To: transformer design
Subject: kick-off, 2000 kVA sealed distribution transformer

Industrial customers with 6 kV networks are replacing old substation units and want one that needs no oil upkeep. We need a hermetic oil-filled distribution transformer, 6000/400 V, 50 Hz, star/star with neutral. Volume is 200 a year.

**Electrical**
- Five tappings over ±5 %, changed from outside with the unit dead.
- No-load loss up to 2.6 kW, load loss up to 18 kW.
- Impedance 6 %, within the standard's ±10 %.
- Withstand 60 kV impulse and 25 kV for one minute on the 6 kV side.
- Survive a short circuit at the low-voltage terminals for 2 s.

**Site**
- Locked indoor cell, -25 to +40 °C, natural cooling. Bare terminals are allowed.
- Standard rise limits: top oil 60 K, windings 65 K.
- Space for the unit: 2450 long, 1350 wide, 2150 mm high.
- Filled mass up to 5.5 t, lifted by crane.
- Pressure type test: 35 kPa at the cover without a leak.
- Oil pressure and temperature need alarm and trip contacts, 230 V. Oil level must be visible.

**Interfaces**
- Site rollers at 820 mm gauge both ways, in boxes 130 mm wide with 36 mm axle holes.
- Three cable lugs with 13 mm holes.
- Four busbars 120 mm wide, each with four M12 holes, 60 mm across and 40 mm along.
- Two M12 site earths on the tank.

**Cost:** works cost below €28,000.

**Our means:** machine shop, core shearing, winding lathes, plate cutting and folding, welding, painting, drying ovens, vacuum filling and a test bay. We can make corrugated panels or buy radiators. Suppliers offer castings, ceramics, mouldings, forgings, springs, laminates and instruments.

## Design

**What the brief fixes**

Line currents are 2,000,000/(√3 × 6000) = 192 A and 2887 A at 400 V. At 6 % impedance a terminal fault gives 2887/0.06 = 48 kA, with a first peak near 120 kA. Four things then shape the unit: oil that swells with nowhere to go, about 17 kW of heat, bars that kick under fault, and a height of 2150 mm.

**1. Fourteen turns set the core**

Fourteen low-voltage (LV) turns give 231/14 = 16.5 V a turn, so the high-voltage (HV) winding needs 210. Seven packets in a 250 mm circle hold 0.0443 m² of steel, and the flux density is 16.5/(4.44 × 50 × 0.0443) = 1.68 T. Thirteen turns on this core would need 1.81 T, too near saturation when the network runs high. Grain-oriented steel with mitred joints should lose about 2.1 kW.

**2. Foil inside, strip outside**

- LV: copper foil 680 x 1.8, one turn a layer, at 2.4 A/mm². Side-by-side strips could do it, but current spreads over a foil's height by itself, which keeps axial fault forces low.
- HV: four strips 11.5 x 2 in hand, in four layers of 55 turns.
- Copper loss at 75 °C: LV 3 × 2887² × 0.00023 Ω = 5.8 kW; HV 3 × 192² × 0.064 Ω = 7.1 kW. Leads and stray loss bring the estimate to 15.3 kW.
- The 14 mm between the windings and their 33 and 41 mm builds give about 6.0 % impedance.

Aluminium needs about 1.6 times the section, so coils, core, tank and oil all grow. I stay with copper, but this remains the largest open cost question.

**3. Let the tank breathe**

About 945 litres of oil over a 115 K swing change by 945 × 0.00075 × 115 = 82 litres. A rigid tank with a gas cushion, worked from -22 kPa up to the full 35 kPa, needs 82/(1 - 79/136 × 363/248) = 550 litres of cold gas, because the gas warms with the oil. Cold oil makes room for 46 of them; over 0.84 m² the rest adds 600 mm, which puts the terminals far over the limit. So oil fills the tank completely and corrugated walls flex.

The walls are 1.5 mm steel with 70 fins, 330 deep and 1190 high. They also cool, which saves separate radiators with their flanges and valves and serves the cost aim. The width limit would allow 400 mm fins, but bending in a flat fin grows with the square of its depth, here by 1.47. Inside each fin a 6 mm square tie, spot-welded to both faces, shortens the free span.

I estimate 1.9 litres of swelling per kPa. Closed at 40 °C, the cover then sees about +21 kPa hot and -22 kPa cold. The relief valve opens at 25 kPa, and its lifting cap lets go a 230 V trip contact.

**4. Heat into 62 m²**

The fins give 70 × 2 × 0.33 × 1.19 = 55 m², and the rest of the tank about 7. At 17.4 kW that is 280 W/m². Oil rises through ducts in both windings and between them. A stainless insert surrounds the four LV stems, because 2887 A would heat plain steel there.

**5. Hold the coils and bars against a fault**

Eight M16 tie rods at 17 kN press the three coils with 8 × 17/3 = 45 kN each. Disc springs follow the paper as it settles, and the wooden beams and braces over the top yoke clear it by 10 mm so that the upper clamps can sink.

The two lead bars of a coil carry opposite currents 30 mm apart, so densified-wood cleats squeeze them against the clamp. At 80 x 12 they run at 3.0 A/mm². Each phase bar is bolted to a wooden brace across both clamps, and foil flexibles keep fault thrust off the porcelain.

**6. Change taps without opening the oil**

Links under the cover would mean breaking the seal. Instead a handle turns a shaft through two O-rings, and a pinion moves one laminate rack with three sprung bridges. A 60° step moves it 30 × π/3 = 31.4 mm, the stud pitch. Of three neighbouring stud heads, the outer two are 2 × 31.4 - 16 = 46.8 mm apart, so a 46 mm bridge cannot touch all three. Lifting the handle 6 mm frees its index pin. Each step is five turns.

**7. Terminals**

At a cautious 500 kV/m, 60 kV needs 120 mm of air. HV stems at 235 pitch leave 193 between their 42 mm caps. Arcing horns leave about 108 mm on purpose, so that an arc stays off the glaze. LV flags 120 wide at 145 pitch leave 25 mm.

**8. Hang the core from the cover**

Four hangers join the active part to the cover, so core, tap changer and bushings are connected in the open and go in as one. Building inside the tank would leave hands 14 mm on the LV side and 20 on the HV side. Four 12 mm lugs lift the unit. At 5.5 t on only two of them, each takes 27 kN, and the 20 mm of plate over its hole shears at 27,000/(2 × 12 × 20) = 56 MPa.

**How it is made, at 200 a year**

- Pan, cover, filler hood, plates: S235, cut and folded. Rims, skids, rods: sawn sections. No dedicated tooling.
- Fin walls: folded from coil, ends closed with filler wire.
- Core: sheared strip, stacked, banded with glass tape.
- Coils: wound on paper formers with pressboard sticks.
- Supports: densified wood, sawn and drilled.
- Bars: copper, cut or bent, then brazed.
- Stems, caps, gland, plug: turned. LV flags: sand-cast brass, machined where they mate.
- Porcelains: turned, glazed, then fired.
- Bought: gauge, thermometer, level indicator, relief valve, flexibles, cable lugs, disc springs, fasteners.

**How it goes together**

1. Spot-weld the ties into the fins; weld, leak-test and paint tank and cover.
2. Wind the coils.
3. Stack lower yoke and limbs, band, clamp, fit feet and lower supports.
4. Lower the coils, lace in the top yoke, fit upper clamps, draw up the tie rods, then braze, cleat and brace the bars.
5. Nut each flexible to its stem at the bench; fit the tap changer, and the bushings with their upper horns, to the cover; join cover to core and connect.
6. Dry, retighten the tie rods, choose foot shims, lower in, bolt down with the lower horns.
7. Fit the instruments, fill in a vacuum chamber, top up and cap the filler; fit the flags; test; nut the hood down over the filler cap.

**Check against the brief**

| Target | Verdict |
|---|---|
| Ratio, tappings | Met: 210/14 = 15. The taps span ±10/210 = ±4.8 %, so the end ratios, 220/14 = 15.71 and 200/14 = 14.29, lie within 0.3 % of the 15.75 and 14.25 at ±5 %; the trade allows 0.5 % |
| Losses 2.6 and 18 kW | To be tested; estimates 2.1 and 15.3 |
| Impedance 6 % ±10 % | To be tested; estimate 6.0 |
| 60 kV impulse, 25 kV | To be tested |
| Fault for 2 s | To be tested; the lead bars warm about 30 K |
| Rise 60 and 65 K | To be tested; estimates 58 and 63, uncertain by 4 K |
| Space | Met: 2185 x 1210 x 1940 in 2450 x 1350 x 2150, which leaves 210 mm for what the rollers lift |
| Mass 5.5 t, lifted by crane | To be weighed, estimate 4.9 t; lift to be tested |
| 35 kPa without leak | To be tested, with the relief valve's pipe plugged |
| Contacts, visible level | Level met by a float under glass, temperature by a thermometer with two 230 V contacts; the pressure alarm isn't shown yet. The gauge has one contact for high pressure and one for vacuum, which alone would leave high pressure no alarm ahead of its trip. So the relief valve has a 230 V trip contact of its own, and the gauge's high-pressure contact gives the alarm; the heat run must still show room for its setting between the hot tank's estimated 21 kPa and the valve's 25, or the tank must be made softer |
| Rollers, lugs, busbars, earths | Met: boxes 130 wide at 820 both ways, with 36 mm holes; M12 stems for the 13 mm lugs; flags 120 wide with 13.5 mm holes at 60 x 40; two M12 bosses |
| €28,000 | Not costed, which is due before release; served by fins that cool and breathe, and by stock sections |

**Weak spots**

- Cooling has almost no margin. The heat run decides whether the fins suffice; if not, they must be taller, within the height that the rollers leave.
- The fin folds just reach yield as the relief valve opens, and yield locally at 35 kPa, so a small lasting set is likely. Their fatigue under daily swings must still be worked out; if it falls short, the fins have to be taller, so that they bend less for the same swelling.
- The horns spark near 90 kV, above the winding's 60 kV, so the site must fit surge arresters. The buyer has to be asked for them, and this stays open until he answers.
- The filler may be opened only with the oil near 40 °C. Opened hot, it would spurt oil at up to 40 + 60 = 100 °C, so a steel hood shuts the cap in, held by two shear nuts whose hexagons break off as they are tightened. Topping up later means splitting the nuts and fitting new ones.
- The drain plug's small passages suit sampling; emptying through it takes hours.

design.py (build123d, millimetres) builds the pieces and their assembly, and ends with product, the parts list, where each made piece names the folder of its shop programs. Its other words: bodies: what moves as one, the first standing still; joins: how the copies of a body hold; joints: a tree, each at 0 in the pose drawn; after: joints that move first; holds_by: the pair that keeps a setting, or hand, or load; stops: copies that meet at the end of a range; couples: gears, screws, belts and cables; springs: their two ends; cables: drawn only; order: each copy with the way it comes from, and how far; show: about six seconds of the product at work; comes_out: pulls right out; yearly: how many are made in a year; spec: the ratings, loads, sizes and flows of such a product; harnesses: wires and cables with their ends, holds and runs, cut to length; fills: oil, gas, sand, potting or vacuum in a vessel, not drawn. Part 1 of 5:

FILE: design.py
"""Sealed oil-filled distribution transformer, 2000 kVA, 6/0.4 kV, Yyn0, in a corrugated tank."""

import math

from build123d import *


HV_VOLTS, HV_AMPS, LV_VOLTS, LV_AMPS, HERTZ = 6000, 192, 400, 2887, 50

# ---------------------------------------------------------------- sizes: tank
TANK_L, TANK_W = 1520, 550  # over the pan and the rim's upright legs
GAUGE = 820  # between the roller boxes, both ways
SKID_H, SKID_FLANGE, SKID_T, SKID_GAP, SKID_PAST = 80, 40, 5, 130, 5
SKID_L = GAUGE + SKID_GAP + 2 * (SKID_T + SKID_PAST)
AXLE_HOLE, ANCHOR_HOLE, ANCHOR_IN = 36, 14, 22
PAN_T, PAN_BEND, PAN_H, PAN_END_DROP = 6, 10, 250, 8
FLOOR_Z = SKID_H + PAN_T
WALL_T, WALL_LAP = 1.5, 10
FIN_Z = SKID_H + PAN_H
FIN_H, FIN_DEPTH, FIN_GAP, FIN_PITCH, FIN_TIP_R = 1190, 330, 6, 55, 3  # the fins' roots are folded sharp
FIN_T = FIN_GAP + 2 * WALL_T
FIN_PINCH_L, FIN_WELD = 24, 1.4  # the fin ends are drawn in as deep as the grooves and shut with filler wire, not pressed flat
GROOVE_W, GROOVE_L, GROOVE_DEPTH = 26, 900, 1.2  # the corrugating line can't sink the grooves until they meet
FIN_TIE_Y, FIN_TIE_L = 203, 1100  # from the fin's root; a second tie would leave the oil no room to swell
LONG_FINS, END_FINS = 26, 9
FIN_ROD_D, FIN_ROD_PAST = 6, 5
FIN_ROD_Y, FIN_ROD_PITCH = FIN_DEPTH - FIN_ROD_D / 2, FIN_H + FIN_ROD_D
SEAM_W, SEAM_T = 12, 2
RIM_Z = FIN_Z + FIN_H
RIM_H, RIM_W, RIM_T = 75, 50, 8  # angle EN 10056
RIM_OUT = RIM_W - RIM_T
RIM_TOP = RIM_Z + RIM_H
GASKET_T, GASKET_STOP, GASKET_W, GASKET_IN = 5, 4, 32, 6  # free, and squeezed down to the stop bars
GUSSET_X, GUSSET_T, GUSSET_R, GUSSET_HOLE = 405, 8, 10, 20
STIFFENER_Z, STIFFENER_L, STIFFENER_W, STIFFENER_T = 244, 1430, 50, 8
KNEE_T, KNEE_H, KNEE_W, KNEE_TOP, KNEE_TOE, KNEE_TOE_H, KNEE_WAIST_Z, KNEE_SNIPE = 8, 225, 75, 20, 130, 12, 60, 15
END_RIB_Z, END_RIB_T, END_RIB_W, END_RIB_ARM, END_RIB_HAUNCH, END_RIB_TIP, END_RIB_SNIPE = 305, 10, 22, 125, 80, 12, 8
EARTH_X, EARTH_Z, EARTH_BOSS_D, EARTH_BOSS_L = 640, 160, 30, 25
DRAIN_Z, DRAIN_BOSS_D, DRAIN_BOSS_L, DRAIN_THREAD, DRAIN_PORT, DRAIN_SEAT = 145, 32, 37, 22, 10, 10
PLUG_FLATS, PLUG_HEAD, PLUG_SHANK, PLUG_NOSE, PLUG_NOSE_D, PLUG_BORE, PLUG_INLET, PLUG_INLET_Z = 27, 12, 24, 9, 17, 8, 4, 6
PLATE_Y, PLATE_Z, HOLDER_W, HOLDER_H, HOLDER_T, STRAP_W, STRAP_PITCH = 41, 1456, 140, 90, 2, 18, 98
PLATE_W, PLATE_H, PLATE_T, RIVET_IN, RIVET_HOLE = 126, 78, 1, 6, 3.1
FINE, SEALING_RING_T = 1.5, 2  # pitch of the fittings' threads, and the rings under their shoulders
EDGE, UNDERCUT_W, UNDERCUT_DEPTH = 1, 3, 1.15  # chamfers of turned pieces, and the grooves in which their threads end
PRESS, REAM_STOCK, REAM_PAST = 0.02, 0.25, 1  # dowel holes are reamed so much under size, from a smaller and deeper drilled hole

# ---------------------------------------------------------------- sizes: cover and its fittings (heights from its top)
COVER_L, COVER_W, COVER_T = TANK_L + 2 * RIM_OUT, TANK_W + 2 * RIM_OUT, 10
COVER_UNDER = RIM_TOP + GASKET_STOP
COVER_Z = COVER_UNDER + COVER_T
RIM_UNDER = RIM_TOP - RIM_T - COVER_Z
BOLT_OUT, BOLT_HOLE, SIDE_BOLTS, SIDE_BOLT_PITCH, END_BOLTS = 25, 12, 17, 90, 8
BOLT_X, BOLT_Y = TANK_L / 2 + BOLT_OUT, TANK_W / 2 + BOLT_OUT
END_BOLT_PITCH = 2 * BOLT_Y / (END_BOLTS - 1)
INSERT_L, INSERT_W, INSERT_R, WELD_GAP = 600, 130, 20, 0.2
COVER_RIB_L, COVER_RIB_H, COVER_RIB_T = 500, 30, 10
BOND_W, BOND_IN, BOND_OUT, BOND_BEND = 25, 12, 23, 4  # the bonding strap, from its bolt
LUG_X, LUG_Y, LUG_T, LUG_H, LUG_FOOT, LUG_TOP, LUG_R, LUG_HOLE, LUG_HOLE_Z = 675, 195, 12, 72, 104, 62, 24, 38, 33
SEAL_T, SEAL_SET = 4, 3.2  # flat seals, free and squeezed
FILLER_AT, FILLER_D, FILLER_BORE, FILLER_H, FILLER_CAP_D, FILLER_FLATS, FILLER_CAP_H, FILLER_GRIP = (-682, 0), 32, 24, 260, 38, 41, 20, 12
HOOD_Z, HOOD_W, HOOD_T, HOOD_BEND, HOOD_EAR, HOOD_BOLT_Y, HOOD_HOLE, HOOD_SEAT_T, HOOD_GAP = 240, 56, 2, 3, 50, 40, 9, 5, 3  # the gap is over the filler cap
HOOD_H = FILLER_H - FILLER_GRIP + FILLER_CAP_H + HOOD_GAP + HOOD_T - HOOD_Z
RELIEF_AT, RELIEF_PIPE_D, RELIEF_THREAD, RELIEF_PITCH, RELIEF_PIPE_H, RELIEF_LIFT = (20, 240), 35, 27, 2, 52, 5
LEVEL_AT, LEVEL_NECK_D, LEVEL_THREAD, LEVEL_NECK_H, LEVEL_BODY_H, LEVEL_DROP = (702, -50), 50, 40, 38, 18, 30
GAUGE_AT, GAUGE_PIPE_D, GAUGE_BORE, GAUGE_THREAD, GAUGE_PIPE_H = (684, -144), 28, 12, 20, 45
NIPPLE_FLATS, NIPPLE_H, NIPPLE_SHANK, NIPPLE_BORE, NIPPLE_SPIGOT_D, NIPPLE_SPIGOT = 27, 19, 17, 3, 6, 3  # EN 837-1
DIAL_D, DIAL_DEPTH, DIAL_BACK, DIAL_SUNK, DIAL_NECK_D = 132, 48, 14, 4, 22
BEAD_R, BEAD_W, BEAD_ANGLE = 38, 9, 110  # the two hollows in the gauge's back
CONNECTOR_L, CONNECTOR_H, CONNECTOR_T, CONNECTOR_OUT = 42, 42, 28, 32
DIAL_MARGIN, DIAL_SWEEP, DIAL_TICK_L, DIAL_TICK_W, DIAL_RELIEF, DIAL_HUB_D, POINTER_W = 13, 240, 8, 1.5, 1, 10, 4  # of both instruments
GAUGE_TICKS, GAUGE_SETTINGS, THERMOMETER_TICKS, THERMOMETER_SETTINGS = 17, (15, -66), 13, (-45, -65)  # a tick each 10 kPa or 10 K
POCKET_AT, POCKET_D, POCKET_THREAD, POCKET_H, POCKET_DEPTH, POCKET_FLOOR = (734, 0), 22, 16, 30, 140, 7
RELIEF_BORE, LEVEL_BORE, POCKET_BORE = RELIEF_THREAD - RELIEF_PITCH, LEVEL_THREAD - FINE, POCKET_THREAD - FINE
SOCKET_DEPTH = 20  # of the threads that take the instruments
BRACKET_AT, BRACKET_W, BRACKET_H, BRACKET_T, BRACKET_R, BRACKET_HOLE = (664, 35), 136, 202, 4, 8, 5.5
THERMOMETER_Z, THERMOMETER_D, THERMOMETER_DEPTH, THERMOMETER_PCD = 122, 124, 60, 134
TAB_AT, TAB_W, TAB_H, TAB_T, TAB_R, TAB_HOLE, TAB_HOLE_Z = (-128, 0), 40, 92, 8, 12, 13, 70  # the cover's earth terminal

# ---------------------------------------------------------------- sizes: bushings (heights from the cover's top)
HV_Y, HV_PITCH = -180, 235
HV_HOLE, HV_STUD_PCD, HV_STUD_H = 74, 123, 50  # tank hole for 12 to 36 kV, 250 A
HV_TAIL_D, HV_TAIL, HV_FOOT_D, HV_FOOT_H, HV_BODY_D, HV_NECK_D, HV_H = 70, 80, 104, 23, 76, 44, 224
HV_SHED_D, HV_SHEDS, HV_BORE, HV_STEM_TOP, HV_STEM_END = 134, (75, 174), 34, 296, 124
SHED_RIM, SHED_DROOP, SHED_SLOPE, SHED_BLEND, HV_NECK_TAPER = 7, 10, 20, 20, 5  # droop and slope in degrees
HV_CAP_H, HV_CAP_GAP, HV_CAP_R, HV_GUIDE_T, HV_SPIGOT_D, HV_SPIGOT_H = 11, 1, 5, 8, 32, 24
HV_CAP_TOP = HV_H + HV_CAP_GAP + HV_CAP_H
STEM_SEAL_TIGHT = 1  # the stem seals' bores are so much under their stems
HV_SEAL_D, HV_SEAL_H, HV_CONE_MOUTH, HV_CONE_ROOF, HV_CONE_H = 24, 10, 30, 22, 7
HV_STEM_D, HV_STEM_HOLE, HV_GUIDE_D, HV_VENT_D, HV_VENT_R = 12, 12.5, 60, 4, 12
HV_KEY_Z, HV_KEY_D, HV_KEY_L, HV_KEY_SLOT, HV_GUIDE_KEY_HOLE = 15, 4, 60, 8, 4.5  # the pin that keeps the stem from turning, over the tail's end
CLAW_T, CLAW_W, CLAW_HOLE, RING_D, RING_BORE, RING_T = 9, 20, 11, 155, 112, 5
RING_Z = HV_FOOT_H + CLAW_T
CLAW_SECTION = [(7, 0), (14, 0), (14, RING_Z), (-12, RING_Z), (-19, RING_Z - 5), (-19, HV_FOOT_H), (7, HV_FOOT_H)]
HORN_D, HORN_REACH, HORN_DROP, HORN_SLANT, HORN_EYE_R, HORN_BEND = 6, 114, 44, 60, 9.5, 10
LOW_HORN_OUT, LOW_HORN_TOP, LOW_HORN_EYE_R, LOW_HORN_SPLAY = 24, 86, 8.5, 65  # the outer two are swung toward their bushings
HORN_EYE_ANGLE, HORN_TAIL, HORN_WASHER_D, HORN_WASHER_TOP_D, HORN_SKIRT, HORN_BED = 190, 8, 38, 22, 4, 25.4
UPPER_HORN = [(-HORN_REACH, 0), (-HORN_REACH - HORN_DROP / math.tan(math.radians(HORN_SLANT)), -HORN_DROP)]
LOWER_HORN = [(-LOW_HORN_OUT, z) for z in (0, LOW_HORN_TOP - HORN_D / 2)]
LV_Y, LV_PITCH = 105, 145
LV_HOLE, LV_STEM_D, LV_STEM_PITCH = 90, 48, 3  # bushing 1/3150
LV_FOOT_D, LV_SHED_D, LV_NECK_D, LV_SPIGOT_D, LV_SPIGOT, LV_BORE, LV_H = 106, 118, 74, 86, 22, 52, 76
LV_FOOT_H, LV_WAIST_D, LV_SHED_Z, LV_SHED_BLEND = 26, 90, 49, 12
LV_CAP_D, LV_CAP_H, LV_CAP_GAP = 70, 21, 2
LV_SEAL_D, LV_SEAL_H, LV_CONE_MOUTH, LV_CONE_ROOF, LV_CONE_H, LV_SEAT = 61, 12, 66, 57, 8, 3
LV_KEY_Z, LV_KEY_D, LV_KEY_L, LV_KEY_SLOT = -7, 8, 70, 10  # the pin that keeps the stem from turning
LV_PACKING_T, LV_UNDER_H, LV_COLLAR_D, LV_COLLAR_FLATS, LV_COLLAR_T, LV_STEM_TOP, LV_STEM_END = 2, 35, 80, 75, 12, 208, 132
LV_COLLAR_TOP, BRAZE_GAP = -COVER_T - 2 * LV_PACKING_T - LV_UNDER_H, 0.1
FLAG_Z, FLAG_H, FLAG_W, FLAG_T, FLAG_FRONT, FLAG_WAIST, FLAG_WAIST_Z, FLAG_SHOULDER_Z, FLAG_BLEND = 139, 192, 120, 15, -43, 48, 38, 84, 3
FLAG_HOLE, FLAG_HOLES_ACROSS, FLAG_HOLES_DOWN = 13.5, 60, (20, 60)  # bar end 120
BARREL_D, BARREL_H, EAR_W, EAR_OUT, EAR_BOLT_Y, EAR_BOLT_Z, EAR_HOLE, SLIT = 70, 72, 30, 62, 47, (18, 54), 13, 3

# ---------------------------------------------------------------- sizes: core and coils
PACKETS = ((240, 70), (220, 118), (200, 150), (170, 182), (140, 206), (110, 224), (70, 240))  # strip width, stack over it
YOKE_H, STACK = PACKETS[0][0], PACKETS[-1][1]
LIMB_PITCH, WINDOW_H, CORE_Z, CORE_SHEET = 450, 760, 135, 0.27
YOKE_PITCH = WINDOW_H + YOKE_H
CORE_MID = CORE_Z + YOKE_H + WINDOW_H / 2
LOW_YOKE_Z, TOP_YOKE_Z = CORE_MID - YOKE_PITCH / 2, CORE_MID + YOKE_PITCH / 2
BAND_W, BAND_T, BAND_PITCH = 30, 1.5, 280
YOKE_BAND_PITCH = LIMB_PITCH - YOKE_H - BAND_W - 2  # two in each window, next to the limbs
LINER_L, LINER_H, LINER_T, LINER_WINDOW_W, LINER_WINDOW_H = 980, 110, 3, 36, 80
CLAMP_L, CLAMP_H, CLAMP_W, CLAMP_T, CLAMP_OUT = 1430, 160, 60, 8, 20  # the clamps stand further apart than the yokes, to let the lead bars out
CLAMP_TUBE_D, CLAMP_TUBE_L, FLANGE_Y = 25, CLAMP_H - 2 * CLAMP_T, 150
CLAMP_PITCH = YOKE_PITCH + 2 * CLAMP_OUT
LOW_CLAMP_Z, TOP_CLAMP_Z = CORE_MID - CLAMP_PITCH / 2, CORE_MID + CLAMP_PITCH / 2
CLAMP_Y = STACK / 2 + LINER_T
CROSS_ROD_X, CROSS_ROD_PITCH, CROSS_ROD_L, ROD_HOLE = 592, 56, 310, 18
TIE_ROD_XS, TIE_ROD_Y, TIE_ROD_L = (-692, -LIMB_PITCH / 2, LIMB_PITCH / 2, 692), 145, 1270  # drawn up to 17 kN each, and again after drying; the cross rods to 3
HANGER_X, HANGER_W, HANGER_T, HANGER_BOLT_ZS, HANGER_END, HANGER_SLOT = 656, 60, 10, (-5, 45), 45, 12
HANGER_SHIM_H, HANGER_SHIM_T = 100, 3
HANGER_Y = CLAMP_Y - HANGER_SHIM_T - HANGER_T / 2
FOOT_L, FOOT_W, PIN_Y, PIN_D, PIN_H, PIN_BEAD = 490, 100, 215, 20, 45, 7
SHIM_L, SHIM_T = 250, 4
FOOT_Z = FLOOR_Z + SHIM_T
FOOT_H = LOW_CLAMP_Z - CLAMP_H / 2 - FOOT_Z
YOKE_GAP, PAD_W, PAD_L, PAD_T = 10, 40, 60, 12  # what crosses over the top yoke clears it, so that the upper clamps can follow the coils
SLEEVE_BORE, SLEEVE_D, SLEEVE_L = 17, 23, CLAMP_PITCH - CLAMP_H - YOKE_GAP
BEAM_W, BEAM_HOLE, BEAM_SINK_D, BEAM_SINK, PIN_HOLE, STAY_H, STAY_HOLE = 60, 13.5, 34, 16, 22, 110, 16.5
STAY_W = 2 * (CROSS_ROD_X - LIMB_PITCH - YOKE_H / 2)
COIL_H, BULGE = 700, 24  # the coils bulge toward the LV side over their two lead bars
COIL_Z = CORE_MID - COIL_H / 2
LV_MARGIN, HV_MARGIN = 10, 20  # paper edge strips fill each layer out to the coil's height
FORMER_R, LV_R0, LV_DUCT_R, LV_R1, DUCT, BARRIER_T = 128, 132, 142, 165, 6, 2
LV_BUILD, BARRIER_R = LV_R1 - LV_R0 - DUCT, LV_R1 + DUCT
HV_R0, HV_DUCT_R, HV_R1 = BARRIER_R + BARRIER_T + DUCT, 196.5, 220
LV_TURNS, HV_TURNS, TAP_TURNS, FOIL_T, HV_STRIP, HV_STRANDS = 14, 210, 5, 1.8, (11.5, 2), 4
HV_TURN_PITCH, LINE_OUT_R, LINE_OUT_ANGLES, LINE_OUT_W = 12, 186, (225, 225, 315), 24  # each HV winding starts at the top of its inner layer, clear of the tap leads
STICK_W, STICK_T, STICK_STEP = 10, 5.9, 30
WEDGE_W, WEDGE_T = 22, 6
LV_DUCT_SHUT, HV_DUCT_SHUT = 45, 15  # degrees to each side of the lead side where the turns cross the duct
END_RING_T, BLOCK_W, BLOCK_X, MIDDLE_BLOCK_Y = 20, 56, 88, -162
PACKING_X, PACKING_L, PACKING_W, PACKING_T = 182, 60, 46, (WINDOW_H - COIL_H) / 2 - END_RING_T
OIL_SLOT_R0, OIL_SLOT_R1, OIL_SLOT_W, OIL_SLOT_CORNER = LV_DUCT_R - 3, HV_DUCT_R + DUCT + 5, 32, 8
BLOCK_H = COIL_Z - END_RING_T - LOW_CLAMP_Z - CLAMP_H / 2
PHASE_BARRIER_W, PHASE_BARRIER_T, SPACER_W = 240, 4, 20
SPACER_T = (LIMB_PITCH - 2 * HV_R1 - PHASE_BARRIER_T) / 2
BAR_W, BAR_T, BAR_BEND, BAR_KNEE_Z, BAR_TOP = 80, 12, 24, 1120, 1330
START_Y, FINISH_Y = 195, 225  # middles of the lead bars beside the upper clamp
BUS_Z, LINK_BEND, LINK_PAST, LINK_HOLE, LAP_PITCH = 1400, 50, 48, 49, 40
NEUTRAL_Z = BAR_TOP - BAR_W / 2
LINK_Z = COVER_Z + LV_COLLAR_TOP - LV_COLLAR_T - BAR_T / 2
PHASE_LAP, NEUTRAL_LAP = (FINISH_Y - LV_Y, BUS_Z - LINK_Z), (START_Y - LV_Y, NEUTRAL_Z - LINK_Z)
START_COIL_Y, FINISH_COIL_Y = LV_R0 + BAR_T / 2, LV_R0 + LV_BUILD + 1.5 * BAR_T
BAR_CLEAT_Z, BAR_CLEAT_L, BAR_CLEAT_H, BAR_CLEAT_T, BAR_CLEAT_PITCH, CLEAT_SINK_D, CLEAT_SINK, BAR_NOTCH = 1227, 150, 42, 34, 112, 26, 11, 80.5
POST_GROOVE_W, POST_GROOVE_DEPTH, BAR_CLEAT_LEAD_IN = 20, 9, 5
BRACE_XS, BRACE_W, BRACE_Y0, BRACE_Y1 = (-LV_PITCH, LV_PITCH, 305), 50, -180, FINISH_Y + BAR_T / 2  # the third leaves a spanner room at the lap behind the tie rod
BRACE_Z, BRACE_DOWEL_IN, BRACE_DOWEL_D, BRACE_DOWEL_HOLE, BRACE_BOLT_DEPTH = TOP_CLAMP_Z + (CLAMP_H + FOOT_H) / 2, 40, 22, 22.5, 60
BAR_POST_L, BAR_SPACER_T = START_Y - BAR_T / 2 - CLAMP_Y - CLAMP_T, FINISH_Y - START_Y - BAR_T
LEAD_Y, LEAD_D, CLEAT_L, CLEAT_H, CLEAT_T, CLEAT_HOLE, POST_X = -222, 13.25, 1120, 40, 25, 11, 540
POST_L = -LEAD_Y - CLEAT_T - CLAMP_Y - CLAMP_T
LEAD_TAPE_Z, LEAD_KNEE_Y, LEAD_KNEE_Z, STAR_DX, STAR_Y, LEAD_WIRE = 945, -HV_R1 - 9, 1130, 130, -198, "70 mm2 brown"
HV_TOP = COIL_Z + COIL_H - HV_MARGIN
LINE_LEAD_LS, TAP_LEAD_LS, OUTER_LEAD_MORE = (460, 249, 460), (333, 331, 330, 330, 331, 333), 114  # free lengths up to the cleat, from the first turns and from the tapes
LINE_LEAD_TOP, TAP_LEAD_TOP, STAR_LEAD_L = 263, 321, 196  # from cleat to lug, and from winding to winding
CORE_STRAP_X, CORE_STRAP_W, CORE_STRAP_T, CORE_STRAP_PAST, CORE_STRAP_DROP, CORE_STRAP_BOLT, CORE_STRAP_HOLE = 350, 30, 0.5, 15, 65, 6, 6.6
CORE_STRAP_REACH = FLANGE_Y - PACKETS[2][1] / 2

# ---------------------------------------------------------------- sizes: tap changer
TAPS, TAP_ANGLE, MODULE, PINION_TEETH, PINION_W, PRESSURE_ANGLE, BACKLASH = 5, 60, 2, 30, 16, 20, 0.2
PINION_R = MODULE * PINION_TEETH / 2
TAP_STEP = PINION_R * math.radians(TAP_ANGLE)
TAP_SWING, TAP_TRAVEL = TAP_ANGLE * (TAPS - 1) / 2, TAP_STEP * (TAPS - 1) / 2
TAP_OVERRUN = 3  # degrees from each end tap to its stop, so that the index pin alone places the rack
STOP_SWING = TAP_SWING + TAP_OVERRUN
STOP_TRAVEL = PINION_R * math.radians(STOP_SWING)
RACK_W, RACK_H, RACK_X0, RACK_X1, RACK_GAPS, RACK_PLAY, WAY_H = 30, 20, -440, 602, 27, 0.2, 21  # the bridges' springs keep the rack up in its ways
TAP_X, TAP_Y = 515, RACK_W / 2 - MODULE + PINION_R
GUIDE_XS, GUIDE_L, GUIDE_H, GUIDE_BOLT_Y = (-1.5 * HV_PITCH, -HV_PITCH / 2, HV_PITCH / 2, 1.5 * HV_PITCH, 460), 30, 36, 28
TAP_BAR_W, TAP_BAR_T, TAP_BOSS_D, TAP_BOSS_H, GUIDE_HOLE = 80, 12, 20, 25, 9  # the holes' play lets the rack be set to the pinion
GUIDE_TOP = COVER_UNDER - TAP_BOSS_H - TAP_BAR_T
CONTACT_Z = GUIDE_TOP - GUIDE_H  # top of the contact bar
RACK_Z = GUIDE_TOP - RACK_PLAY - RACK_H
STUD_D, STUD_HOLE, STUD_HEAD_D, STUD_HEAD_H, STUD_L = 10, 10.2, 16, 6, 35
BRIDGE_L, BRIDGE_W, BRIDGE_H, BRIDGE_POCKET, BRIDGE_FLOOR, BRIDGE_SPRING_D, BRIDGE_SPRING_PITCH = 46, 14, 16, 9, 6, 10, 30  # too short to touch three studs
BRIDGE_SPRING_L = RACK_Z + BRIDGE_POCKET - CONTACT_Z - STUD_HEAD_H - BRIDGE_FLOOR
BRIDGE_SPRING_WIRE, BRIDGE_SPRING_COILS, BRIDGE_SPRING_FREE, BRIDGE_SPRING_SEAT = 1.2, 5, 20, 10.5  # 45 N on each contact; a short circuit lifts it with 22
STOP_PIN_D, STOP_PIN_L, STOP_PIN_HOLE, STOP_PIN_IN = 8, 26, 8.1, 16
STOP_PIN_XS = tuple(GUIDE_XS[1] + s * (GUIDE_L / 2 + STOP_TRAVEL + STOP_PIN_D / 2) for s in (-1, 1))
GLAND_D, GLAND_TOP, GLAND_THREAD, GLAND_HOLE, GLAND_END, GLAND_SEAL_D = 100, 16, 30, 30.5, 30, 60
GLAND_SEAT_BORE, GLAND_SEAT_T, GLAND_PIN_R, GLAND_PIN_D, GLAND_PIN_HOLE = 70, 3, 42, 6, 6.3
INDEX_R, INDEX_PIN_D, INDEX_PIN_L, INDEX_TRACK, INDEX_DEPTH, HANDLE_LIFT = 36, 8, 26, 5, 10, 6
SHAFT_D, SHAFT_PLAY, SHOULDER_D, SHOULDER_H, SPINDLE_D, CROSS_PIN_Z, ORING_ZS = 16, 0.05, 22, 19, 12, 11, (-12, 6)
HANDLE_D, HANDLE_H, HANDLE_SPRING_Z, HANDLE_CAP_H, CAP_SCREW_R, HANDLE_NECK_D, HANDLE_NECK_H = 100, 44, 24, 18, 32, 80, 12
CROSS_PIN_D, CROSS_PIN_L, PINION_PIN_D, HANDLE_WASHER_T, CAP_SCREW_SINK = 6, 35, 5, 3, 6
SHAFT_TOP = GLAND_TOP + HANDLE_H + HANDLE_LIFT
INDEX_HOLE, INDEX_TRACK_W, INDEX_SINK_D, TICK_D, TICK_L = INDEX_PIN_D + 0.2, INDEX_PIN_D + 4, INDEX_PIN_D + 3, 3, 8
ORING_GROOVE_D, ORING_GROOVE_W, SHAFT_THREAD_L = 12.8, 2.65, 16
FLUTES, FLUTE_D, FLUTE_DEPTH, DRIVE_SLOT_L, DRIVE_SLOT_W, DRIVE_SLOT_H = 6, 20, 3, 44, CROSS_PIN_D + 0.2, CROSS_PIN_Z + 4
HANDLE_SPRING_D, HANDLE_SPRING_WIRE, HANDLE_SPRING_COILS, HANDLE_SPRING_FREE, HANDLE_SPRING_SEAT = 18, 1.4, 6, 36, 20  # 12 N down, 20 N lifted
HANDLE_SPRING_L = HANDLE_H + HANDLE_LIFT - HANDLE_SPRING_Z
CAP_HOLLOW_D, CAP_ROOF, CAP_SCREW_HOLE, CAP_SCREW_SINK_D, CAP_THREAD_L = 32, 2, 4.5, 8, 10
PINION_Z, PINION_HUB_D, PINION_PIN_Z = RACK_Z + 2, 30, 25
PINION_H = COVER_Z - GLAND_END - RACK_PLAY - PINION_Z

# ---------------------------------------------------------------- sizes: standard parts
HEX = {6: (10, 4, 5.2), 8: (13, 5.3, 6.8), 10: (16, 6.4, 8.4), 12: (18, 7.5, 10.8), 16: (24, 10, 14.8), 48: (75, 30, 38)}  # flats, head, nut
BOLTS = {  # ISO 4017: thread, length
    "Cover bolt": (10, 45), "Horn bolt": (10, 50), "Earth bolt": (12, 25), "Tab bolt": (12, 35), "Flag bolt": (12, 50), "Lap bolt": (12, 45),
    "Beam bolt": (12, 80), "Hanger bolt": (16, 45), "Cleat bolt": (10, 130), "Bar cleat bolt": (10, 120), "Guide bolt": (8, 80),
    "Brace bolt": (12, 80), "Brace end bolt": (12, 70), "Core strap bolt": (CORE_STRAP_BOLT, 12),
    "Hood bolt": (8, 20)}
CAP_SCREWS = {"Handle cap screw": (4, 20), "Thermometer screw": (5, 12), "Handle screw": (6, 16)}  # ISO 4762
DOWELS = {"Handle cross pin": (CROSS_PIN_D, CROSS_PIN_L), "Index pin": (INDEX_PIN_D, INDEX_PIN_L)}  # ISO 2338
COARSE = {4: 0.7, 6: 1, 8: 1.25, 10: 1.5, 12: 1.75, 16: 2}  # pitches
THIN_NUT = {10: (16, 5), 30: (46, 15), 48: (75, 24)}
WASHER = {6: (6.4, 12, 1.6), 8: (8.4, 16, 1.6), 10: (10.5, 20, 2), 12: (13, 24, 2.5), 16: (17, 30, 3)}
LOCK_NUT_H = {12: 12, 16: 16.4}  # ISO 7042
LOCK_WASHER = {8: (8.1, 14.8, 2), 10: (10.2, 18.1, 2.2)}  # DIN 127 B
CONICAL_WASHER = {6: (6.4, 14, 1.5), 10: (10.5, 23, 2.5), 12: (13, 29, 3), 48: (49, 78, 5)}  # DIN 6796; the largest is sold with the 3150 A bushing fittings
DISC_BORE, DISC_D, DISC_T, DISC_STACK_H = 16.3, 34, 2, 18.6  # DIN 2093; nine, nested in threes, are 20.5 high when free
HEAVY_WASHER = (10.5, 25, 4)  # DIN 7349
WELD_NUT_FLATS, WELD_NUT_H, WELD_NUT_HOLE = 17, 8, 12.5  # DIN 929 M10
SHEAR_NUT_D, SHEAR_NUT_TOP_D, SHEAR_NUT_H = 15, 11, 9  # M8, without its hexagon
STUD_COLLAR_D, STUD_COLLAR_H = 11.5, 3  # the weld of a stud ISO 13918 RD M10
SEALING_RING = {12: 18, 20: 26, 27: 32, 40: 47}  # DIN 7603: bore, outside
PALM_W, PALM_T, CABLE_LUG_D, CABLE_LUG_L = 24, 4, 16.5, 55  # DIN 46235 lugs for 70 mm2
W8, W10, W12, W16 = (WASHER[d][2] for d in (8, 10, 12, 16))
C6, C10, C12, C48 = (CONICAL_WASHER[d][2] for d in (6, 10, 12, 48))
L8, L10 = (LOCK_WASHER[d][2] for d in (8, 10))
NUT12 = HEX[12][2]

SIDES = (-1, 1)
UP, DOWN, FRONT, BACK, LEFT, RIGHT = (0, 0, 1), (0, 0, -1), (0, -1, 0), (0, 1, 0), (-1, 0, 0), (1, 0, 0)
ON = (Align.CENTER, Align.CENTER, Align.MIN)
UNDER = (Align.CENTER, Align.CENTER, Align.MAX)
CUT = Mode.SUBTRACT


def row(count, pitch):
    """Evenly spaced places about zero."""
    return [(k - (count - 1) / 2) * pitch for k in range(count)]


def polar(radius, degrees):
    return radius * math.cos(math.radians(degrees)), radius * math.sin(math.radians(degrees))


def core(d):
    """The tapping drill of a coarse thread."""
    return round(d - COARSE[d], 1)


LIMB_XS, HV_XS, LV_XS = row(3, LIMB_PITCH), row(3, HV_PITCH), row(4, LV_PITCH)  # LV: neutral, a, b, c
YOKE_BAND_XS = [x + dx for x in row(2, LIMB_PITCH) for dx in row(2, YOKE_BAND_PITCH)]
HV_STUD_ANGLES = (45, 135, 225, 315)
THERMOMETER_ANGLES = (90, 210, 330)
TAP_ANGLES = [a - 90 for a in row(TAPS, TAP_ANGLE)]
LONG_RIM_HOLES, END_RIM_HOLES = [-BOLT_X, *row(SIDE_BOLTS, SIDE_BOLT_PITCH), BOLT_X], row(END_BOLTS, END_BOLT_PITCH)  # the first and last lie in the mitres
COVER_BOLTS = [(x, s * BOLT_Y) for s in SIDES for x in LONG_RIM_HOLES[1:-1]] + [(s * BOLT_X, y) for s in SIDES for y in END_RIM_HOLES]
BONDED_BOLT = (0, BOLT_Y)
BOND_CORNERS = [(-BOND_IN, W10 / 2), (BOND_OUT, W10 / 2), (BOND_OUT, RIM_UNDER - W10 / 2), (-BOND_IN, RIM_UNDER - W10 / 2)]
HORN_BOLTS = [(x, -BOLT_Y) for x in row(3, 2 * SIDE_BOLT_PITCH)]  # these also clamp the lower arcing horns
PLAIN_BOLTS = [spot for spot in COVER_BOLTS if spot not in HORN_BOLTS]
HEAD_WASHERS, NUT_WASHERS = ([spot for spot in spots if spot != BONDED_BOLT] for spots in (PLAIN_BOLTS, COVER_BOLTS))
STUD_XS = [x + dx for x in HV_XS for dx in row(TAPS + 1, TAP_STEP)]
CLEAT_GROOVES = sorted(STUD_XS + row(4, HV_PITCH))
LINE_LEAD_XS = (-1.5 * HV_PITCH, -HV_PITCH / 2, 1.5 * HV_PITCH)
RIVETS = [(u * (PLATE_W / 2 - RIVET_IN), v * (PLATE_H / 2 - RIVET_IN)) for u in SIDES for v in SIDES]
FLAG_HOLES = [(x, FLAG_H - down) for x in row(2, FLAG_HOLES_ACROSS) for down in FLAG_HOLES_DOWN]
LAP_HOLES = [(u, v) for u in row(2, LAP_PITCH) for v in row(2, LAP_PITCH)]


# ---------------------------------------------------------------- shapes that several pieces share
def turned(*profile):
    """A solid of revolution about Z from (radius, height) corners; a third size rounds its corner."""
    with BuildPart() as part:
        with BuildSketch(Plane.XZ) as half:
            Polygon(*[corner[:2] for corner in profile], align=None)
            for r, z, *rounding in profile:
                if rounding:
                    fillet(half.vertices().sort_by_distance((r, z))[0], *rounding)
        revolve(axis=Axis.Z)
    return part.part


def ring(bore, outside, height):
    with BuildPart() as part:
        Cylinder(outside / 2, height, align=ON)
        if bore:
            Cylinder(bore / 2, height, align=ON, mode=CUT)
    return part.part


def boss(bore, outside, height):
    """Welded on at its foot; its free end is chamfered."""
    with BuildPart() as part:
        add(ring(bore, outside, height))
        chamfer(part.edges().group_by(Axis.Z)[-1].sort_by(SortBy.RADIUS)[-1], EDGE)
    return part.part


def block(length, width, height):
    with BuildPart() as part:
        Box(length, width, height, align=ON)
    return part.part


def drilled(d, depth):
    """The room that a drill with a 140 degree point leaves, downward from the origin."""
    return turned((0, 0), (d / 2, 0), (d / 2, -depth), (0, -depth - d / 2 * math.tan(math.radians(20))))


def tapped(d, depth, pitch=None):
    """A blind thread, with its core hole three pitches deeper."""
    pitch = pitch or COARSE[d]
    with BuildPart() as part:
        add(drilled(d - pitch, depth + 3 * pitch))
        Cylinder(d / 2, depth, align=UNDER)
    return part.part


def reamed(d, depth):
    """A blind seat for a pressed dowel, with its drilled hole a little deeper."""
    with BuildPart() as part:
        add(drilled(d - REAM_STOCK, depth + REAM_PAST))
        Cylinder((d - PRESS) / 2, depth, align=UNDER)
    return part.part


def socket(outside, bore, thread, height):
    """A stand pipe with an inside thread at its top."""
    with BuildPart() as part:
        add(boss(bore, outside, height))
        with Locations((0, 0, height)):
            Cylinder(thread / 2, SOCKET_DEPTH, align=UNDER, mode=CUT)
    return part.part


def pin(d, length, edge=0.6):
    with BuildPart() as part:
        Cylinder(d / 2, length, align=ON)
        chamfer(part.edges().filter_by(GeomType.CIRCLE), edge)
    return part.part


def hexagon(flats, height, z=0):
    """A hexagon with its corners chamfered at both faces."""
    r, edge = flats / 2 - 0.05, 0.064 * flats
    with BuildPart() as part:
        with BuildSketch(Plane.XY.offset(z)):
            RegularPolygon(flats / 2, 6, major_radius=False)
        extrude(amount=height)
        add(turned((0, z), (r, z), (1.18 * r, z + edge), (1.18 * r, z + height - edge), (r, z + height), (0, z + height)), mode=Mode.INTERSECT)
    return part.part


def bent_bar(corners, radius, thickness, width):
    """Flat bar, its width along X, whose middle runs through (y, z) corners."""
    with BuildPart() as part:
        with BuildLine() as path:
            FilletPolyline(*[(0, y, z) for y, z in corners], radius=radius)
        start, after = (Vector(0, *c) for c in corners[:2])
        with BuildSketch(Plane(start, x_dir=(1, 0, 0), z_dir=after - start)):
            Rectangle(width, thickness)
        sweep(path=path.wire())
    return part.part


def channel(length, height, flange, wall):
    """A channel along X with its back on y = 0, open toward +Y."""
    with BuildPart() as part:
        with BuildSketch(Plane.YZ):
            Rectangle(flange, height, align=(Align.MIN, Align.CENTER))
            with Locations((wall, 0)):
                Rectangle(flange, height - 2 * wall, align=(Align.MIN, Align.CENTER), mode=CUT)
        extrude(amount=length / 2, both=True)
    return part.part


def cross_holes(spots, d, reach):
    """Drills along Y through (x, z) spots, reach to each side."""
    with BuildPart() as part:
        with BuildSketch(Plane.XZ):
            with Locations(*spots):
                Circle(d / 2)
        extrude(amount=reach, both=True)
    return part.part


# ---------------------------------------------------------------- standard parts
def make_bolt(d, length):
    with BuildPart() as part:
        Cylinder(d / 2, length, align=UNDER)
        chamfer(part.edges().sort_by(Axis.Z)[0], 0.6)
        add(hexagon(*HEX[d][:2]))
    return part.part


def make_nut(d, thin=False):
    flats, height = THIN_NUT[d] if thin else HEX[d][::2]
    with BuildPart() as part:
        add(hexagon(flats, height))
        Cylinder(d / 2, height, align=ON, mode=CUT)
    return part.part


def make_lock_nut(d):
    """All metal, for the core hums and the oil is hot"""
    flats, _, height = HEX[d]
    with BuildPart() as part:
        add(hexagon(flats, height))
        Cylinder(flats / 2 - EDGE, LOCK_NUT_H[d], align=ON)
        Hole(d / 2)
    return part.part


def make_weld_nut():
    with BuildPart() as part:
        add(hexagon(WELD_NUT_FLATS, WELD_NUT_H))
        Cylinder(WELD_NUT_HOLE / 2 - 0.1, 1, align=UNDER)
        Hole(5)
    return part.part


def make_shear_nut():
    """The cone that stays when the hexagon has broken off"""
    return turned((4, 0), (SHEAR_NUT_D / 2, 0), (SHEAR_NUT_TOP_D / 2, SHEAR_NUT_H), (4, SHEAR_NUT_H))


def make_washer(d):
    return ring(*WASHER[d])


def make_conical_washer(d):
    """Keeps a contact tight as the copper settles; its cone is drawn flat"""
    return ring(*CONICAL_WASHER[d])


def make_disc_springs():
    """Keep the coils pressed as their paper settles; the stack is drawn as one sleeve"""
    return ring(DISC_BORE, DISC_D, DISC_STACK_H)


def make_lock_washer(d):
    """Pressed flat; drawn without its split"""
    return ring(*LOCK_WASHER[d])


def make_heavy_washer():
    return ring(*HEAVY_WASHER)


def make_sealing_ring(d):
    return ring(d + 0.2, SEALING_RING[d], SEALING_RING_T)


def make_dowel(d, length):
    return pin(d, length, d / 10)


def make_spring_pin(d, length):
    """Coiled, ISO 8750."""
    with BuildPart() as part:
        add(pin(d, length, d / 10))
        Hole(d / 4)
    return part.part


def make_rod(d, length):
    with BuildPart() as part:
        Cylinder(d / 2, length, align=UNDER)
        chamfer(part.edges().filter_by(GeomType.CIRCLE), 0.6)
    return part.part


def make_bushing_stud():
    with BuildPart() as part:
        add(pin(10, HV_STUD_H))
        Cylinder(STUD_COLLAR_D / 2, STUD_COLLAR_H, align=ON)
    return part.part


def make_cap_screw(d, length):
    head, key = {4: (7, 3), 5: (8.5, 4), 6: (10, 5)}[d]
    with BuildPart() as part:
        Cylinder(d / 2, length, align=UNDER)
        Cylinder(head / 2, d, align=ON)
        with BuildSketch(Plane.XY.offset(d)):
            RegularPolygon(key / 2, 6, major_radius=False)
        extrude(amount=-0.55 * d, mode=CUT)
    return part.part


def make_rivet():
    grip = HOLDER_T + PLATE_T
    with BuildPart() as part:
        with BuildSketch(Plane.XZ):
            with BuildLine():
                RadiusArc((0, 1.8), (2.6, 0), 2.8)
                Polyline((2.6, 0), (1.5, 0), (1.5, -grip), (2.6, -grip))
                RadiusArc((2.6, -grip), (0, -grip - 1.8), 2.8)
                Line((0, -grip - 1.8), (0, 1.8))
            make_face()
        revolve(axis=Axis.Z)
    return part.part


def make_cable_lug(d):
    """Its palm lies on z = 0 round the stud; the barrel, filled by its conductor, points to +Y."""
    with BuildPart() as part:
        with BuildSketch():
            Circle(PALM_W / 2)
            Rectangle(PALM_W, CABLE_LUG_L / 2, align=(Align.CENTER, Align.MIN))
        extrude(amount=PALM_T)
        with Locations(Pos(0, CABLE_LUG_L, CABLE_LUG_D / 2 + 0.2) * Rot(90, 0, 0)):
            add(pin(CABLE_LUG_D, CABLE_LUG_L - 20, 1))
        Hole(WASHER[d][0] / 2)
    return part.part


def make_o_ring():
    with BuildPart() as part:
        Torus(7, 1)
    return part.part


# ---------------------------------------------------------------- tank
def make_pan():
    """The trough that is floor and lower long sides."""
    with BuildPart() as part:
        with BuildSketch(Plane.YZ) as section:
            Rectangle(TANK_W, PAN_H, align=(Align.CENTER, Align.MIN))
            with Locations((0, PAN_T)):
                Rectangle(TANK_W - 2 * PAN_T, PAN_H, align=(Align.CENTER, Align.MIN), mode=CUT)
            fillet(section.vertices().group_by(Axis.Y)[1], PAN_BEND)
            fillet(section.vertices().group_by(Axis.Y)[0], PAN_BEND + PAN_T)
        extrude(amount=TANK_L / 2 - PAN_T, both=True)
    return part.part


def make_pan_end(drain=False):
    with BuildPart() as part:
        with BuildSketch(Plane.YZ):
            with Locations((0, -PAN_END_DROP)):
                Rectangle(TANK_W, PAN_H + PAN_END_DROP, align=(Align.CENTER, Align.MIN))
            if drain:
                with Locations((0, DRAIN_Z - SKID_H)):
                    Circle(DRAIN_PORT / 2 + 2, mode=CUT)
        extrude(amount=PAN_T)
    return part.part


def make_pan_drain_end():
    return make_pan_end(drain=True)


def make_skid_channel():
    with BuildPart() as part:
        add(channel(SKID_L, SKID_H, SKID_FLANGE, SKID_T))
        add(cross_holes([(x, 0) for x in row(2, GAUGE)], AXLE_HOLE, SKID_T), mode=CUT)
        with Locations(*[(x, (SKID_FLANGE + SKID_T) / 2, -SKID_H / 2) for x in row(2, SKID_L - 2 * ANCHOR_IN)]):
            Cylinder(ANCHOR_HOLE / 2, SKID_T, align=ON, mode=CUT)
    return part.part


def make_skid_plate():
    with BuildPart() as part:
        Box(SKID_GAP, SKID_H, SKID_T)
        Hole(AXLE_HOLE / 2)
    return part.part


def fin_body(inset=0, end=0):
    """One fin along +Y; less the sheet's thickness as inset and the weld at each end, the oil room in it."""
    half, top = FIN_T / 2 - inset, FIN_H / 2 - end
    with BuildPart() as part:
        with BuildSketch() as plan:
            Rectangle(2 * half, FIN_DEPTH - inset, align=(Align.CENTER, Align.MIN))
            fillet(plan.vertices().group_by(Axis.Y)[-1], FIN_TIP_R - inset)
        extrude(amount=top, both=True)
        for s in SIDES:
            with BuildSketch(Plane((s * half, FIN_DEPTH / 2, 0), x_dir=(0, 0, 1), z_dir=(-s, 0, 0))):
                with GridLocations(0, FIN_DEPTH / 3, 1, 2):
                    SlotOverall(GROOVE_L, GROOVE_W)
                with GridLocations(FIN_H, 0, 2, 1):
                    Rectangle(2 * FIN_PINCH_L, FIN_DEPTH - FIN_T)
            extrude(amount=GROOVE_DEPTH, taper=60, mode=CUT)
    return part.part


def fin_wall(length, count):
    """A corrugated wall about the middle of its inner face."""
    fin, room = fin_body(), fin_body(WALL_T, FIN_WELD)
    with BuildPart() as part:
        Box(length, WALL_T, FIN_H + 2 * WALL_LAP, align=(Align.CENTER, Align.MIN, Align.CENTER))
        with GridLocations(FIN_PITCH, 0, count, 1):
            add(fin)
            add(room, mode=CUT)
    return part.part


def make_long_fin_wall():
    return fin_wall(TANK_L + 2 * WALL_T, LONG_FINS)


def make_end_fin_wall():
    return fin_wall(TANK_W, END_FINS)


def make_fin_tie():
    return block(FIN_GAP, FIN_GAP, FIN_TIE_L)


def make_corner_strip():
    """The raised upright seam where two walls meet."""
    with BuildPart() as part:
        with BuildSketch():
            with Locations((SEAM_T, SEAM_T)):
                Rectangle(SEAM_W, SEAM_W, align=Align.MAX)
            Rectangle(SEAM_W, SEAM_W, align=Align.MAX, mode=CUT)
        extrude(amount=FIN_H / 2 + WALL_LAP, both=True)
    return part.part


def fin_rod(count):
    with BuildPart() as part:
        with BuildSketch(Plane.YZ):
            Circle(FIN_ROD_D / 2)
        extrude(amount=(count - 1) * FIN_PITCH / 2 + FIN_ROD_PAST, both=True)
    return part.part


def make_long_fin_rod():
    return fin_rod(LONG_FINS)


def make_end_fin_rod():
    return fin_rod(END_FINS)


def rim_angle(length, holes):
    """A mitred angle: the outside of its upright leg on y = 0, its flange toward +Y."""
    inner, outer = length / 2 - RIM_T, length / 2 + RIM_OUT
    with BuildPart() as part:
        with BuildSketch():
            Polygon((-inner, -RIM_T), (inner, -RIM_T), (outer, RIM_OUT), (-outer, RIM_OUT), align=None)
        extrude(amount=RIM_H)
        Box(2 * outer, RIM_OUT, RIM_H - RIM_T, align=(Align.CENTER, Align.MIN, Align.MIN), mode=CUT)
        with Locations(*[(x, BOLT_OUT) for x in holes]):
            Cylinder(BOLT_HOLE / 2, RIM_H, align=ON, mode=CUT)
    return part.part


def make_long_rim():
    return rim_angle(TANK_L, LONG_RIM_HOLES)


def make_end_rim():
    return rim_angle(TANK_W, END_RIM_HOLES)


def make_long_gasket_stop():
    """Along the rim's edge, outside the bolts: it sets the gasket's squeeze, and keeps the rim from rolling under pressure."""
    return block(COVER_L - 2 * GASKET_STOP, GASKET_STOP, GASKET_STOP)


def make_end_gasket_stop():
    return block(COVER_W, GASKET_STOP, GASKET_STOP)


def make_lashing_gusset():
    height = RIM_H - RIM_T - WALL_LAP
    with BuildPart() as part:
        with BuildSketch(Plane.YZ) as outline:
            Rectangle(RIM_OUT, height - 1, align=(Align.MIN, Align.MAX))
            fillet(outline.vertices().group_by(Axis.Y)[0].sort_by(Axis.X)[-1], GUSSET_R)
            with Locations((RIM_OUT / 2, -height / 2)):
                Circle(GUSSET_HOLE / 2, mode=CUT)
        extrude(amount=GUSSET_T / 2, both=True)
    return part.part


def make_pan_stiffener():
    """Flat bar on edge along the pan's side, which takes the thrust of the fin wall's foot."""
    return block(STIFFENER_L, STIFFENER_W, STIFFENER_T)


def make_pan_knee():
    """Stands in the pan over a skid's web and ties the side to it; its origin is the corner of floor and side"""
    with BuildPart() as part:
        with BuildSketch(Plane.YZ) as outline:
            Polygon((-KNEE_SNIPE, 0), (0, KNEE_SNIPE), (0, KNEE_H), (-KNEE_TOP, KNEE_H), (-KNEE_W, KNEE_H / 2), (-KNEE_W, KNEE_WAIST_Z),
                    (-KNEE_TOE, KNEE_TOE_H), (-KNEE_TOE, 0), align=None)
            fillet(outline.vertices().sort_by_distance((-KNEE_W, KNEE_WAIST_Z))[0], 5 * KNEE_T)
        extrude(amount=KNEE_T / 2, both=True)
    return part.part


def make_pan_end_rib():
    """Lies inside the pan's end, on y = 0, and reaches round both corners"""
    x = TANK_W / 2 - PAN_T
    half = [(x - END_RIB_HAUNCH, -END_RIB_W), (x - END_RIB_TIP, -END_RIB_ARM), (x, -END_RIB_ARM), (x, -END_RIB_SNIPE), (x - END_RIB_SNIPE, 0)]
    with BuildPart() as part:
        with BuildSketch() as outline:
            Polygon(*half, *[(-u, v) for u, v in reversed(half)], align=None)
            fillet(outline.vertices().group_by(Axis.Y)[1], 2 * END_RIB_T)
        extrude(amount=END_RIB_T)
    return part.part


def make_locating_pin():
    return turned((0, 0), (PIN_D / 2, 0), (PIN_D / 2, PIN_H - 15), (PIN_D / 4, PIN_H), (0, PIN_H))


def make_earth_boss():  # tapped M12
    return boss(12, EARTH_BOSS_D, EARTH_BOSS_L)


def make_drain_boss():
    """The rubber seat lies in the relief behind the thread."""
    with BuildPart() as part:
        add(boss(DRAIN_PORT, DRAIN_BOSS_D, DRAIN_BOSS_L))
        with Locations((0, 0, DRAIN_SEAT)):
            Cylinder(DRAIN_THREAD / 2, DRAIN_BOSS_L, align=ON, mode=CUT)
    return part.part


def make_drain_seat():
    return ring(DRAIN_PORT, DRAIN_THREAD, SEAL_T)

def make_drain_plug():
    """Its nose squeezes the seat by a quarter as its head meets the boss; backed off, it lets oil out through the cross hole and the bore."""
    nose, r, root, neck = PLUG_NOSE_D / 2, DRAIN_THREAD / 2, DRAIN_THREAD / 2 - UNDERCUT_DEPTH, PLUG_SHANK - UNDERCUT_W
    with BuildPart() as part:
        add(turned((0, 0), (nose, 0), (nose, PLUG_NOSE), (r, PLUG_NOSE + FINE), (r, neck), (root, neck), (root, PLUG_SHANK), (0, PLUG_SHANK)))
        add(hexagon(PLUG_FLATS, PLUG_HEAD, PLUG_SHANK))
        with Locations((0, 0, PLUG_SHANK + PLUG_HEAD)):
            add(drilled(PLUG_BORE, PLUG_SHANK + PLUG_HEAD - PLUG_INLET_Z + PLUG_INLET / 2 + 0.5), mode=CUT)
        add(cross_holes([(0, PLUG_INLET_Z)], PLUG_INLET, DRAIN_THREAD), mode=CUT)
    return part.part


def make_plate_holder():
    """A sheet that hangs from the upper fin rod by two straps."""
    with BuildPart() as part:
        with BuildSketch():
            RectangleRounded(HOLDER_W, HOLDER_H, 2)
            with GridLocations(STRAP_PITCH, 0, 2, 1):
                Rectangle(STRAP_W, RIM_Z + FIN_ROD_D - PLATE_Z, align=(Align.CENTER, Align.MIN))
            with Locations(*RIVETS):
                Circle(RIVET_HOLE / 2, mode=CUT)
        extrude(amount=HOLDER_T)
    return part.part


def make_rating_plate():
    with BuildPart() as part:
        with BuildSketch():
            RectangleRounded(PLATE_W, PLATE_H, 3)
            with Locations(*RIVETS):
                Circle(RIVET_HOLE / 2, mode=CUT)
        extrude(amount=PLATE_T)
    return part.part


# ---------------------------------------------------------------- cover
def make_cover():
    with BuildPart() as part:
        with BuildSketch():
            RectangleRounded(COVER_L, COVER_W, 4)
            with Locations(*COVER_BOLTS):
                Circle(BOLT_HOLE / 2, mode=CUT)
            with Locations(*[(x, HV_Y) for x in HV_XS]):
                Circle(HV_HOLE / 2, mode=CUT)
            with Locations((0, LV_Y)):
                RectangleRounded(INSERT_L, INSERT_W, INSERT_R, mode=CUT)
            for spot, d in ((FILLER_AT, FILLER_BORE), (RELIEF_AT, RELIEF_BORE), (LEVEL_AT, LEVEL_BORE), (GAUGE_AT, GAUGE_BORE),
                            (POCKET_AT, POCKET_D + 2 * WELD_GAP), ((TAP_X, TAP_Y), GLAND_HOLE)):
                with Locations(spot):
                    Circle(d / 2, mode=CUT)
        extrude(amount=COVER_T)
    return part.part


def make_cover_insert():
    """Non-magnetic steel round the LV stems"""
    with BuildPart() as part:
        with BuildSketch():
            RectangleRounded(INSERT_L - 2 * WELD_GAP, INSERT_W - 2 * WELD_GAP, INSERT_R - WELD_GAP)
            with Locations(*[(x, 0) for x in LV_XS]):
                Circle(LV_HOLE / 2, mode=CUT)
        extrude(amount=COVER_T)
    return part.part


def make_cover_rib():
    """Across the cover's underside: it carries two hangers over to their lifting lugs"""
    return block(COVER_RIB_T, COVER_RIB_L, COVER_RIB_H)


def make_cover_gasket():
    with BuildPart() as part:
        with BuildSketch():
            RectangleRounded(COVER_L - 2 * GASKET_IN, COVER_W - 2 * GASKET_IN, 4)
            RectangleRounded(COVER_L - 2 * (GASKET_IN + GASKET_W), COVER_W - 2 * (GASKET_IN + GASKET_W), 4, mode=CUT)
            with Locations(*COVER_BOLTS):
                Circle(BOLT_HOLE / 2, mode=CUT)
        extrude(amount=GASKET_T)
    return part.part


def make_bonding_strap():
    """Joins cover and rim across the gasket, under one bolt's head and nut"""
    with BuildPart() as part:
        add(bent_bar(BOND_CORNERS, BOND_BEND, W10, BOND_W))
        Hole(WASHER[10][0] / 2)
    return part.part


def make_lifting_lug():
    with BuildPart() as part:
        with BuildSketch(Plane.XZ) as outline:
            Polygon((-LUG_FOOT / 2, 0), (LUG_FOOT / 2, 0), (LUG_TOP / 2, LUG_H), (-LUG_TOP / 2, LUG_H), align=None)
            fillet(outline.vertices().group_by(Axis.Y)[-1], LUG_R)
            with Locations((0, LUG_HOLE_Z)):
                Circle(LUG_HOLE / 2, mode=CUT)
        extrude(amount=LUG_T / 2, both=True)
    return part.part


def make_hanger():
    """From the cover down to an upper clamp, level with whose middle its origin is. Its bevelled tip finds the way in,
    and its slots set the cover's height over the feet to the tank's measured depth"""
    low, top, half = HANGER_BOLT_ZS[0] - HANGER_END, COVER_UNDER - TOP_CLAMP_Z, HANGER_T / 2
    with BuildPart() as part:
        with BuildSketch(Plane.YZ):
            Polygon((-half, low - half), (half, low + half), (half, top), (-half, top), align=None)
        extrude(amount=HANGER_W / 2, both=True)
        with BuildSketch(Plane.XZ):
            with Locations(*[(0, z) for z in HANGER_BOLT_ZS]):
                SlotCenterToCenter(HANGER_SLOT, ROD_HOLE, rotation=90)
        extrude(amount=HANGER_T, both=True, mode=CUT)
    return part.part
